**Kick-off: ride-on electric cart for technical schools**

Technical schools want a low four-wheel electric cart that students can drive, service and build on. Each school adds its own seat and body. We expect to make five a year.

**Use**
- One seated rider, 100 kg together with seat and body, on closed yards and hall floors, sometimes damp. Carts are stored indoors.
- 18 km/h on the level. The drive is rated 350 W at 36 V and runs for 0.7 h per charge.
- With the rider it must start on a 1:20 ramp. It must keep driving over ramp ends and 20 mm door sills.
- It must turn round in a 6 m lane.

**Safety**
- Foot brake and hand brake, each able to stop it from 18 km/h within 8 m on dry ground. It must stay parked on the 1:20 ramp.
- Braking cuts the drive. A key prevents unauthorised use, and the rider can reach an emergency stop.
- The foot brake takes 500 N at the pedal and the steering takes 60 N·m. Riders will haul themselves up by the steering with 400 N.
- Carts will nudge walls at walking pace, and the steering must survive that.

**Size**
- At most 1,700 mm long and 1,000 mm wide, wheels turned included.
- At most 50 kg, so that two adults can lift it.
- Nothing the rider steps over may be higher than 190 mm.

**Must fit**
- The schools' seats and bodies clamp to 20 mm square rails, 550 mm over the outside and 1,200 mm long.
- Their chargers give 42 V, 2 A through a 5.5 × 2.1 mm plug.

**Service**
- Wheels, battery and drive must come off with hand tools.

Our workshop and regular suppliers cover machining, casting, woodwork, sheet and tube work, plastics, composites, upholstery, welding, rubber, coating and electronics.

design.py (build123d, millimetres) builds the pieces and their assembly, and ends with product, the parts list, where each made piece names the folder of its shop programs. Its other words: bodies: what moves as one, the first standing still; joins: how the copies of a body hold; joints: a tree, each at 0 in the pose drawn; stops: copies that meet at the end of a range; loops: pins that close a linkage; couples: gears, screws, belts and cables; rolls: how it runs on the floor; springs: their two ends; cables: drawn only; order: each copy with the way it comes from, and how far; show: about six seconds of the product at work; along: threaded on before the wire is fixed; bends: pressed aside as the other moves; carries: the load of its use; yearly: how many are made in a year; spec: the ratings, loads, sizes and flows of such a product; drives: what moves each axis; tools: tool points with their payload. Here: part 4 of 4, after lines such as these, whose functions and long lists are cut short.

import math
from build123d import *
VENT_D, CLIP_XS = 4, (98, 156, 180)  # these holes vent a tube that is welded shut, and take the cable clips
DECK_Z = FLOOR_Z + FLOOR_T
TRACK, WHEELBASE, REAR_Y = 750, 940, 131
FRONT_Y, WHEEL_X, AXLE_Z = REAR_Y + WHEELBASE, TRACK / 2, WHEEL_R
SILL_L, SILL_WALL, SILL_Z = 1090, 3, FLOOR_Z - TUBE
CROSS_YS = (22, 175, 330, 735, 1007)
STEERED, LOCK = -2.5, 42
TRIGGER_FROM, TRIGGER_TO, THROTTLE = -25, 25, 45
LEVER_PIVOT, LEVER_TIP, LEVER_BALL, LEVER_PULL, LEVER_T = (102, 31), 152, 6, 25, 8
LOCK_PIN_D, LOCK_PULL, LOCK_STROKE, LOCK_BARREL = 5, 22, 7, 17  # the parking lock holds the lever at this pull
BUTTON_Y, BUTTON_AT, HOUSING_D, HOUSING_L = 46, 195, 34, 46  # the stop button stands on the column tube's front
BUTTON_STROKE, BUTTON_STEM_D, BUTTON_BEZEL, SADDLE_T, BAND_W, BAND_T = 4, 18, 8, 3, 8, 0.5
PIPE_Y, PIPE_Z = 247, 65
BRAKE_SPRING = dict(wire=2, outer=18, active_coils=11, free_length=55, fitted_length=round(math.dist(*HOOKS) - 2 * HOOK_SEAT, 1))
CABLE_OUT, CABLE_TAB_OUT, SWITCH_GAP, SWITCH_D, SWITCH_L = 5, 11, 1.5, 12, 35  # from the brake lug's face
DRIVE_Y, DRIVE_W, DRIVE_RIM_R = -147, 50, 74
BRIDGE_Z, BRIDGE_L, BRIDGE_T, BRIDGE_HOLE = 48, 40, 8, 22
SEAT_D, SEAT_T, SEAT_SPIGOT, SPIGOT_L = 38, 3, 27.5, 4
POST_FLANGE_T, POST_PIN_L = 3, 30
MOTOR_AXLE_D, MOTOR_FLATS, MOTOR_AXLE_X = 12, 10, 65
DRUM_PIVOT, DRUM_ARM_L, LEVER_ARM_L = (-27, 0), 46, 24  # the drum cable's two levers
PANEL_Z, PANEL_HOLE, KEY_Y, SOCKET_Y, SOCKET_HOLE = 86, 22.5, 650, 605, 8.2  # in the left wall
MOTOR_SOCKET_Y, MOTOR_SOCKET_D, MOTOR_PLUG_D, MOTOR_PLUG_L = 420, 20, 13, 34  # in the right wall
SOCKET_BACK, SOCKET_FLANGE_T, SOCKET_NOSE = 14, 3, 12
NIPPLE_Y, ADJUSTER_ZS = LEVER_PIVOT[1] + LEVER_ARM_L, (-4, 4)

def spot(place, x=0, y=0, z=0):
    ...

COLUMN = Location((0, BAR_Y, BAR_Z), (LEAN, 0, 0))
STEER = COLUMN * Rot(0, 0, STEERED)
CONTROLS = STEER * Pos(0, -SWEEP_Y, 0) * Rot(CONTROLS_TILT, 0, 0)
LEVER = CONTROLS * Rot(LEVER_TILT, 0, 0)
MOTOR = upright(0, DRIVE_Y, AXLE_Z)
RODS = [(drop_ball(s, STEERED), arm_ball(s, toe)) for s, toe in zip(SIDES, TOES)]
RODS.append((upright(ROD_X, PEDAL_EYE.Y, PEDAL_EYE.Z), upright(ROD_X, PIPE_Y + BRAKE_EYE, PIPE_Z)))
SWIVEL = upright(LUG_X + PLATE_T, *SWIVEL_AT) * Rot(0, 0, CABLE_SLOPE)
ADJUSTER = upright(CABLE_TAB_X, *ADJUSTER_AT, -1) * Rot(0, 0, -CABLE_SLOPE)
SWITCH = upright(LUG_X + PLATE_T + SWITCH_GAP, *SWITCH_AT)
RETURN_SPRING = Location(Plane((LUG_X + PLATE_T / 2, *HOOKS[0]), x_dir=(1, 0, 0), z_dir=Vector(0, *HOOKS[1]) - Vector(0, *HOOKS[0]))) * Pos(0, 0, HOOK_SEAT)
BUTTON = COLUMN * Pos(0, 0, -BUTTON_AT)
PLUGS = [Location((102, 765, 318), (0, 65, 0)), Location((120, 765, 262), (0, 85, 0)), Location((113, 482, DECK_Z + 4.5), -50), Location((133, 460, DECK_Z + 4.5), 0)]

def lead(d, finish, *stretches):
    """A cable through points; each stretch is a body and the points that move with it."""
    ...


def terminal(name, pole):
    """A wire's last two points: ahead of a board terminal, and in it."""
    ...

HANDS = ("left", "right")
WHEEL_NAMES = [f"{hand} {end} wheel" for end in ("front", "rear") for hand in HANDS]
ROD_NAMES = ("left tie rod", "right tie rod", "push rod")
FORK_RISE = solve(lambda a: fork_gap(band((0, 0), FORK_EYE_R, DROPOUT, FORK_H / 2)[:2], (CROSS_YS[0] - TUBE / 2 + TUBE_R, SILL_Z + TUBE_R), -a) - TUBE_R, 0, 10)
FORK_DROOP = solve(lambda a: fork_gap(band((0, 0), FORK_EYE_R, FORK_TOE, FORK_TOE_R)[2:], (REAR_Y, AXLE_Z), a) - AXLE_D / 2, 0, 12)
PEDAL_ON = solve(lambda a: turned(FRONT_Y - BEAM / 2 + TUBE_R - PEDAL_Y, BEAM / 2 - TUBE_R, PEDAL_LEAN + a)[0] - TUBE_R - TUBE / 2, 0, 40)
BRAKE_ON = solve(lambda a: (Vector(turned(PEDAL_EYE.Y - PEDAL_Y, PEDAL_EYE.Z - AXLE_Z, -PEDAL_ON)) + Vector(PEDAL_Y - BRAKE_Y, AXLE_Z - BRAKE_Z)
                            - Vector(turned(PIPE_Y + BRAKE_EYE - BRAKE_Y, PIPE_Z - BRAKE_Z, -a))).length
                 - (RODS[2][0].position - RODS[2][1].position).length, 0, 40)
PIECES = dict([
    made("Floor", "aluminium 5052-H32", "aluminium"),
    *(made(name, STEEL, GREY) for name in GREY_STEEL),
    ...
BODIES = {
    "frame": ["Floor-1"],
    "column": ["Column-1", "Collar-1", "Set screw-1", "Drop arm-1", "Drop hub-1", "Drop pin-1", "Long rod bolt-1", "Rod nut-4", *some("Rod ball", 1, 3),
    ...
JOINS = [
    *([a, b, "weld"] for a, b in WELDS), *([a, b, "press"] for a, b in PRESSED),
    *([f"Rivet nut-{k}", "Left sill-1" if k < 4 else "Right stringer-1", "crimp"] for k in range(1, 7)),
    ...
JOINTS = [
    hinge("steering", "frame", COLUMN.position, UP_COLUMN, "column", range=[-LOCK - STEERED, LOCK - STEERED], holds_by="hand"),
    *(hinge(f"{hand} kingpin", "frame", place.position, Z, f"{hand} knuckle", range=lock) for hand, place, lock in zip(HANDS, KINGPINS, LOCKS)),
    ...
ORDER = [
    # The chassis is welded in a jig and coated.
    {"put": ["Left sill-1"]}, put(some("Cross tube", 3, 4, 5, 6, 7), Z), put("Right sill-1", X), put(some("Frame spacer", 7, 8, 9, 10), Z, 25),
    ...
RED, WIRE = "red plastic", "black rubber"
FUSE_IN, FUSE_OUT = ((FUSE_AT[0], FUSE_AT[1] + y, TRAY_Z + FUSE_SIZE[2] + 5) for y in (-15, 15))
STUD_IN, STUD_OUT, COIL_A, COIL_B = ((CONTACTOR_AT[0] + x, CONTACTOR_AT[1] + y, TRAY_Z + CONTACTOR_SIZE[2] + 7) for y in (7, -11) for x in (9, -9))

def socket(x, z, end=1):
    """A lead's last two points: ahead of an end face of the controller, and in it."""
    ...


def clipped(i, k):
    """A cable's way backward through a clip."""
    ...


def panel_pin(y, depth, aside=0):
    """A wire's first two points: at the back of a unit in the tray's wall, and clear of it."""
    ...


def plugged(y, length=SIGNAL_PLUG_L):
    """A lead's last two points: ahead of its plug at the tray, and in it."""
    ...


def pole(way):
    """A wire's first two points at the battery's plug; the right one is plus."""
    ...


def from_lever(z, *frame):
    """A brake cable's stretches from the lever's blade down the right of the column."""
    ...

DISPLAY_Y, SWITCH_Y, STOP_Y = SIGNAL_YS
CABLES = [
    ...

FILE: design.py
    lead(2, WIRE, ("frame", (102, 765, 318), (114, 765, 296), PLUGS[1].position)),  # spare leads for lamps
    lead(2, WIRE, ("frame", (68, 506, 147), (90, 492, 146.5), PLUGS[2].position)),
    lead(2, WIRE, ("frame", (68, 506, 147), (101, 474, 146), PLUGS[3].position)),
    # The lead of the lever's switch loops beside the stem to the display.
    lead(3, WIRE, ("column", spot(LEVER, 78, 46, 6), spot(STEER, 58, 14, -12), spot(STEER, 38, 19, 8), spot(STEER, 32, 2, 20), spot(STEER, 28, -26, 8),
                   spot(STEER, 24, -40, -8), spot(STEER, 42, -42, 2), spot(CONTROLS, 58, -14, 22), spot(CONTROLS, 71, -16, 22))),
    lead(3, WIRE, ("column", spot(LEVER, 80, 42, 7), spot(STEER, 60, 12, -14), spot(STEER, 50, 15, 8), spot(STEER, 68, 0, 22), spot(CONTROLS, 84, 6, 28),
                   spot(CONTROLS, 94, -7, 28))),
    # The lever's two cables go down the front of the column and back under the floor: one to the brake bar, one to the drum.
    lead(5, WIRE, *from_lever(ADJUSTER_ZS[0], spot(COLUMN, 7, 16, -340), spot(COLUMN, 7, 16, -408), spot(COLUMN, 13, 16, -422), spot(COLUMN, 28, 13, -429),
                              (44, 1098, 124), (56, 1076, 123), (58, 1050, 119), (64, 1010, 112), (108, 900, 110), *clipped(1, 3), (152, 600, 108), (142, 470, 98),
                              (134, 390, 95), *(spot(ADJUSTER, along, 0, CABLE_TAB_OUT - CABLE_OUT) for along in (32, 18, -6))),
         ("brake bar", spot(SWIVEL, 5, 0, CABLE_OUT))),
    lead(5, WIRE, *from_lever(ADJUSTER_ZS[1], spot(COLUMN, 2, 20, -340), spot(COLUMN, 1, 20, -406), spot(COLUMN, 7, 22, -422), spot(COLUMN, 26, 21, -430),
                              (50, 1104, 131), (66, 1080, 129), (68, 1050, 121), (74, 1010, 112), (122, 900, 110), *clipped(2, 3), *clipped(2, 2), *clipped(2, 1),
                              (174, 136, 116), (148, 98, 111), (100, 50, 92), (62, 12, 69)),
         ("fork", (45, -22, 57), (39, -48, 54), spot(MOTOR, 42, -DRUM_ARM_L, 37), spot(MOTOR, 22, -DRUM_ARM_L, 37)),
         ("drum arm", spot(MOTOR, DRUM_PIVOT[0] + 3, -DRUM_ARM_L, 37))),
    # The stop button's lead goes down beside them; the brake switch's comes forward along the tray.
    lead(4, WIRE, ("frame", *(spot(BUTTON, 0, BUTTON_Y, -HOUSING_L - out) for out in (0, 14)), spot(COLUMN, -5, 26, -310), spot(COLUMN, -6, 17, -350),
                   spot(COLUMN, -6, 17, -408), spot(COLUMN, -12, 17, -422), spot(COLUMN, -28, 14, -429), (-44, 1098, 125), (-54, 1076, 123), (-52, 1050, 119),
                   (-38, 1010, 112), (30, 900, 110), (88, 790, 114), *clipped(0, 3), (104, 700, 106), (112, 670, 92), (108, 653, 87), *plugged(STOP_Y))),
    lead(3, WIRE, ("frame", *(spot(SWITCH, z=SWITCH_L + out) for out in (0, 8)), (178, 296, 98), (163, 310, 110), *clipped(1, 2)[::-1], (150, 400, 112),
                   (128, 500, 112), (122, 580, 96), (113, 610, 87), *plugged(SWITCH_Y))),
    # The motor cable runs back from its plug, crosses over the fork and enters the axle's left end.
    lead(6, WIRE, ("frame", *plugged(MOTOR_SOCKET_Y, MOTOR_PLUG_L)[::-1], (120, 404, 94), (112, 372, 108), *clipped(0, 2), (CLIP_XS[0], PIPE_Y, 112), *clipped(0, 1),
                   (CLIP_XS[0], REAR_Y, 115), *clipped(0, 0), (75, -7, 119)),
         ("fork", (27, -25, 124), (-14, -38, 126), (-42, -54, 124), (-64, -88, 116), (-88, -122, 104), (-84, DRIVE_Y + 2, AXLE_Z), (-MOTOR_AXLE_X, DRIVE_Y, AXLE_Z))),
    # In the tray: from the sockets to the controller
    lead(6, WIRE, ("frame", *panel_pin(MOTOR_SOCKET_Y, SOCKET_BACK), (10, 428, 85), *socket(0, 24, -1))),
    lead(4, WIRE, ("frame", *panel_pin(DISPLAY_Y, SOCKET_BACK), (22, 598, 88), *socket(21, 28))),
    lead(3, WIRE, ("frame", *panel_pin(SWITCH_Y, SOCKET_BACK), (14, 612, 84), *socket(15, 24))),
    # Battery, fuse, contactor, controller
    lead(4, RED, ("frame", *pole(1), (-72, 626, 98), (-24, 630, 96), (-2, 642, 89), FUSE_IN)),
    lead(4, RED, ("frame", FUSE_OUT, (-6, 686, 94), (-20, 682, 106), STUD_IN)),
    lead(4, RED, ("frame", STUD_OUT, (-72, 668, 107), (-72, 640, 107), (-44, 610, 92), *socket(-20, 22))),
    lead(4, WIRE, ("frame", *pole(-1), (-88, 622, 86), (-56, 618, 76), (-22, 604, 72), *socket(-10, 14))),
    # Interlock board
    lead(1.8, RED, ("frame", FUSE_OUT, (-4, 704, 86), (-30, 714, 78), (-96, 712, 72), *terminal("supply", 1))),
    lead(1.8, WIRE, ("frame", *pole(-1), (-92, 626, 92), (-78, 660, 82), (-82, 704, 76), (-108, 708, 76), *terminal("supply", 2))),
    *(lead(1.8, colour, ("frame", end, (end[0], end[1] - 6, end[2] + 5), (-80, 644 + 6 * k, 112), (-122 - 4 * k, 698 + 6 * k, 98), (-136 - 5 * k, 706 + 3 * k, 80), *terminal("coil", k)))
      for colour, end, k in ((RED, COIL_A, 1), (WIRE, COIL_B, 2))),
    *(lead(1.8, RED, ("frame", *panel_pin(KEY_Y, 36, 10 * k - 15), (-194, 662 + 5 * (2 * k - 3), 76), *terminal("key", 3 - k))) for k in (1, 2)),
    *(lead(1.8, RED, ("frame", *panel_pin(STOP_Y, SOCKET_BACK, 4 * k - 6), (18, 630 + 3 * k, 100), (-40, 618 + 3 * k, 112), (-170, 616 + 3 * k, 104),
                      (-194 + 3 * k, 638, 82), *terminal("stop", 3 - k))) for k in (1, 2)),
    *(lead(1.8, RED, ("frame", *terminal("controller", k)[::-1], (-110, 606 + 3 * k, 70), (-40, 592 + 3 * k, 68), *socket(6 - 4 * k, 28))) for k in (1, 2)),
    *(lead(1.8, colour, ("frame", *panel_pin(SOCKET_Y, 13, 2 * way), (-180, 606 + 2 * way, 84), (-124, 610 + 2 * way, 79), *terminal("charge", k)))
      for colour, way, k in ((WIRE, 1, 1), (RED, -1, 2)))]

product = {
    "name": "Go-Car-Go Plus ride-on cart",
    "yearly": 5,
    "pieces": PIECES,
    "bodies": BODIES,
    "joins": JOINS,
    "joints": JOINTS,
    "stops": [{"joint": "steering", "at": -LOCK - STEERED, "between": ["Drop arm-1", "Stop screw-1"]},
              {"joint": "steering", "at": LOCK - STEERED, "between": ["Drop arm-1", "Stop screw-2"]},
              {"joint": "fork", "at": -FORK_RISE, "between": ["Fork plate-1", "Cross tube-3"]},
              {"joint": "fork", "at": FORK_DROOP, "between": ["Fork plate-1", "Rear axle-1"]},
              {"joint": "brake bar", "at": 0, "between": ["Brake arm-2", "Right sill-1"]},
              {"joint": "pedal", "at": -PEDAL_ON, "between": ["Pedal-1", "Axle beam-1"]},
              {"joint": "brake lever", "at": 0, "between": ["Lever blade-1", "Lever perch-1"]},
              {"joint": "brake lever", "at": LEVER_PULL, "between": ["Lever blade-1", "Grip-2"]},
              *({"joint": "parking lock", "at": end, "between": ["Lock pin-1", "Lever perch-1"]} for end in (0, LOCK_STROKE)),
              *({"joint": "stop button", "at": end, "between": ["Stop button-1", "Stop housing-1"]} for end in (0, BUTTON_STROKE)),
              *({"joint": "throttle", "at": end, "between": ["Throttle-1", "Display-1"]} for end in (0, THROTTLE))],
    "loops": [*({"type": "ball", "between": [name, f"{hand} knuckle"], "at": list(b.position), "axis": [0, 0, 1]} for name, hand, (a, b) in zip(ROD_NAMES, HANDS, RODS)),
              {"between": ["push rod", "brake bar"], "at": list(RODS[2][1].position), "axis": [1, 0, 0]}],
    # The lever pulls the drum brake, and the brake bar as far as the pedal does: 160 N at the hand stops cart and rider at about 2 m/s2.
    "couples": [{"follows": "drum arm", "drive": "brake lever", "ratio": LEVER_ARM_L / DRUM_ARM_L, "cable": True},
                {"follows": "brake bar", "drive": "brake lever", "ratio": -BRAKE_ON / LEVER_PULL, "cable": True}],

    "bends": [*([f"Tyre-{n + 2}", f"Brake sleeve-{n}"] for n in (1, 2)), ["Fork buffer-1", "Spring seat-1"]],  # the air-filled tyres are dented by the brake
    "springs": [{"copy": "Fork spring-1", "from": ["fork", [0, CROSS_YS[0], BRIDGE_Z + BRIDGE_T + SEAT_T]], "to": ["frame", [0, CROSS_YS[0], SILL_Z - POST_FLANGE_T]]},
                {"copy": "Brake spring-1", "from": ["frame", list(spot(RETURN_SPRING))],
                 "to": ["brake bar", list(spot(RETURN_SPRING, z=BRAKE_SPRING["fitted_length"]))]}],
    "rolls": {"along": [0, 1, 0], "wheels": [*([name, f"Tyre-{n}"] for n, name in enumerate(WHEEL_NAMES, 1)), ["drive wheel", "Drive tyre-1"]], "driven_by": "drive wheel"},
    # 350 W at 480 rpm is 7 N m, and 15 N m from rest. The wheel bears 155 N on the empty cart and about 220 N with a rider, and its thrust presses it
    # down further: it grips at 15 N m from a friction of 0.55. The lever's parking lock holds both brakes on.
    "drives": [{"joint": "drive wheel", "by": ["Motor stator-1", "Motor rotor-1"], "rated": 7, "peak": 15, "speed": 2880}],
    "tools": [{"on": "Floor-1", "at": [0, CROSS_YS[2], DECK_Z], "payload_kg": 100}],
    "carries": [{"on": ["Floor-1"], "newtons": 1000}],
    "cables": CABLES,
    "order": ORDER,
    "show": [{"move": {"throttle": THROTTLE, "drive wheel": -240}, "seconds": 1.2},
             {"move": {"steering": 36, "drive wheel": -480}, "seconds": 1.2, "steady": True},
             {"move": {"steering": -32, "drive wheel": -780}, "seconds": 1.6, "steady": True},
             {"move": {"steering": 0, "throttle": 0, "drive wheel": -940}, "seconds": 1},
             {"move": {"brake lever": LOCK_PULL + 1, "drive wheel": -990}, "seconds": 0.8},
             {"move": {"parking lock": LOCK_STROKE}, "seconds": 0.5}],
    "spec": {"grams": 42000, "volts": 36, "watts": 350, "run_hours": 0.7,
             "loads": [{"joint": "pedal", "newtons": 500}, {"joint": "steering", "newton_metres": 60}]},
}
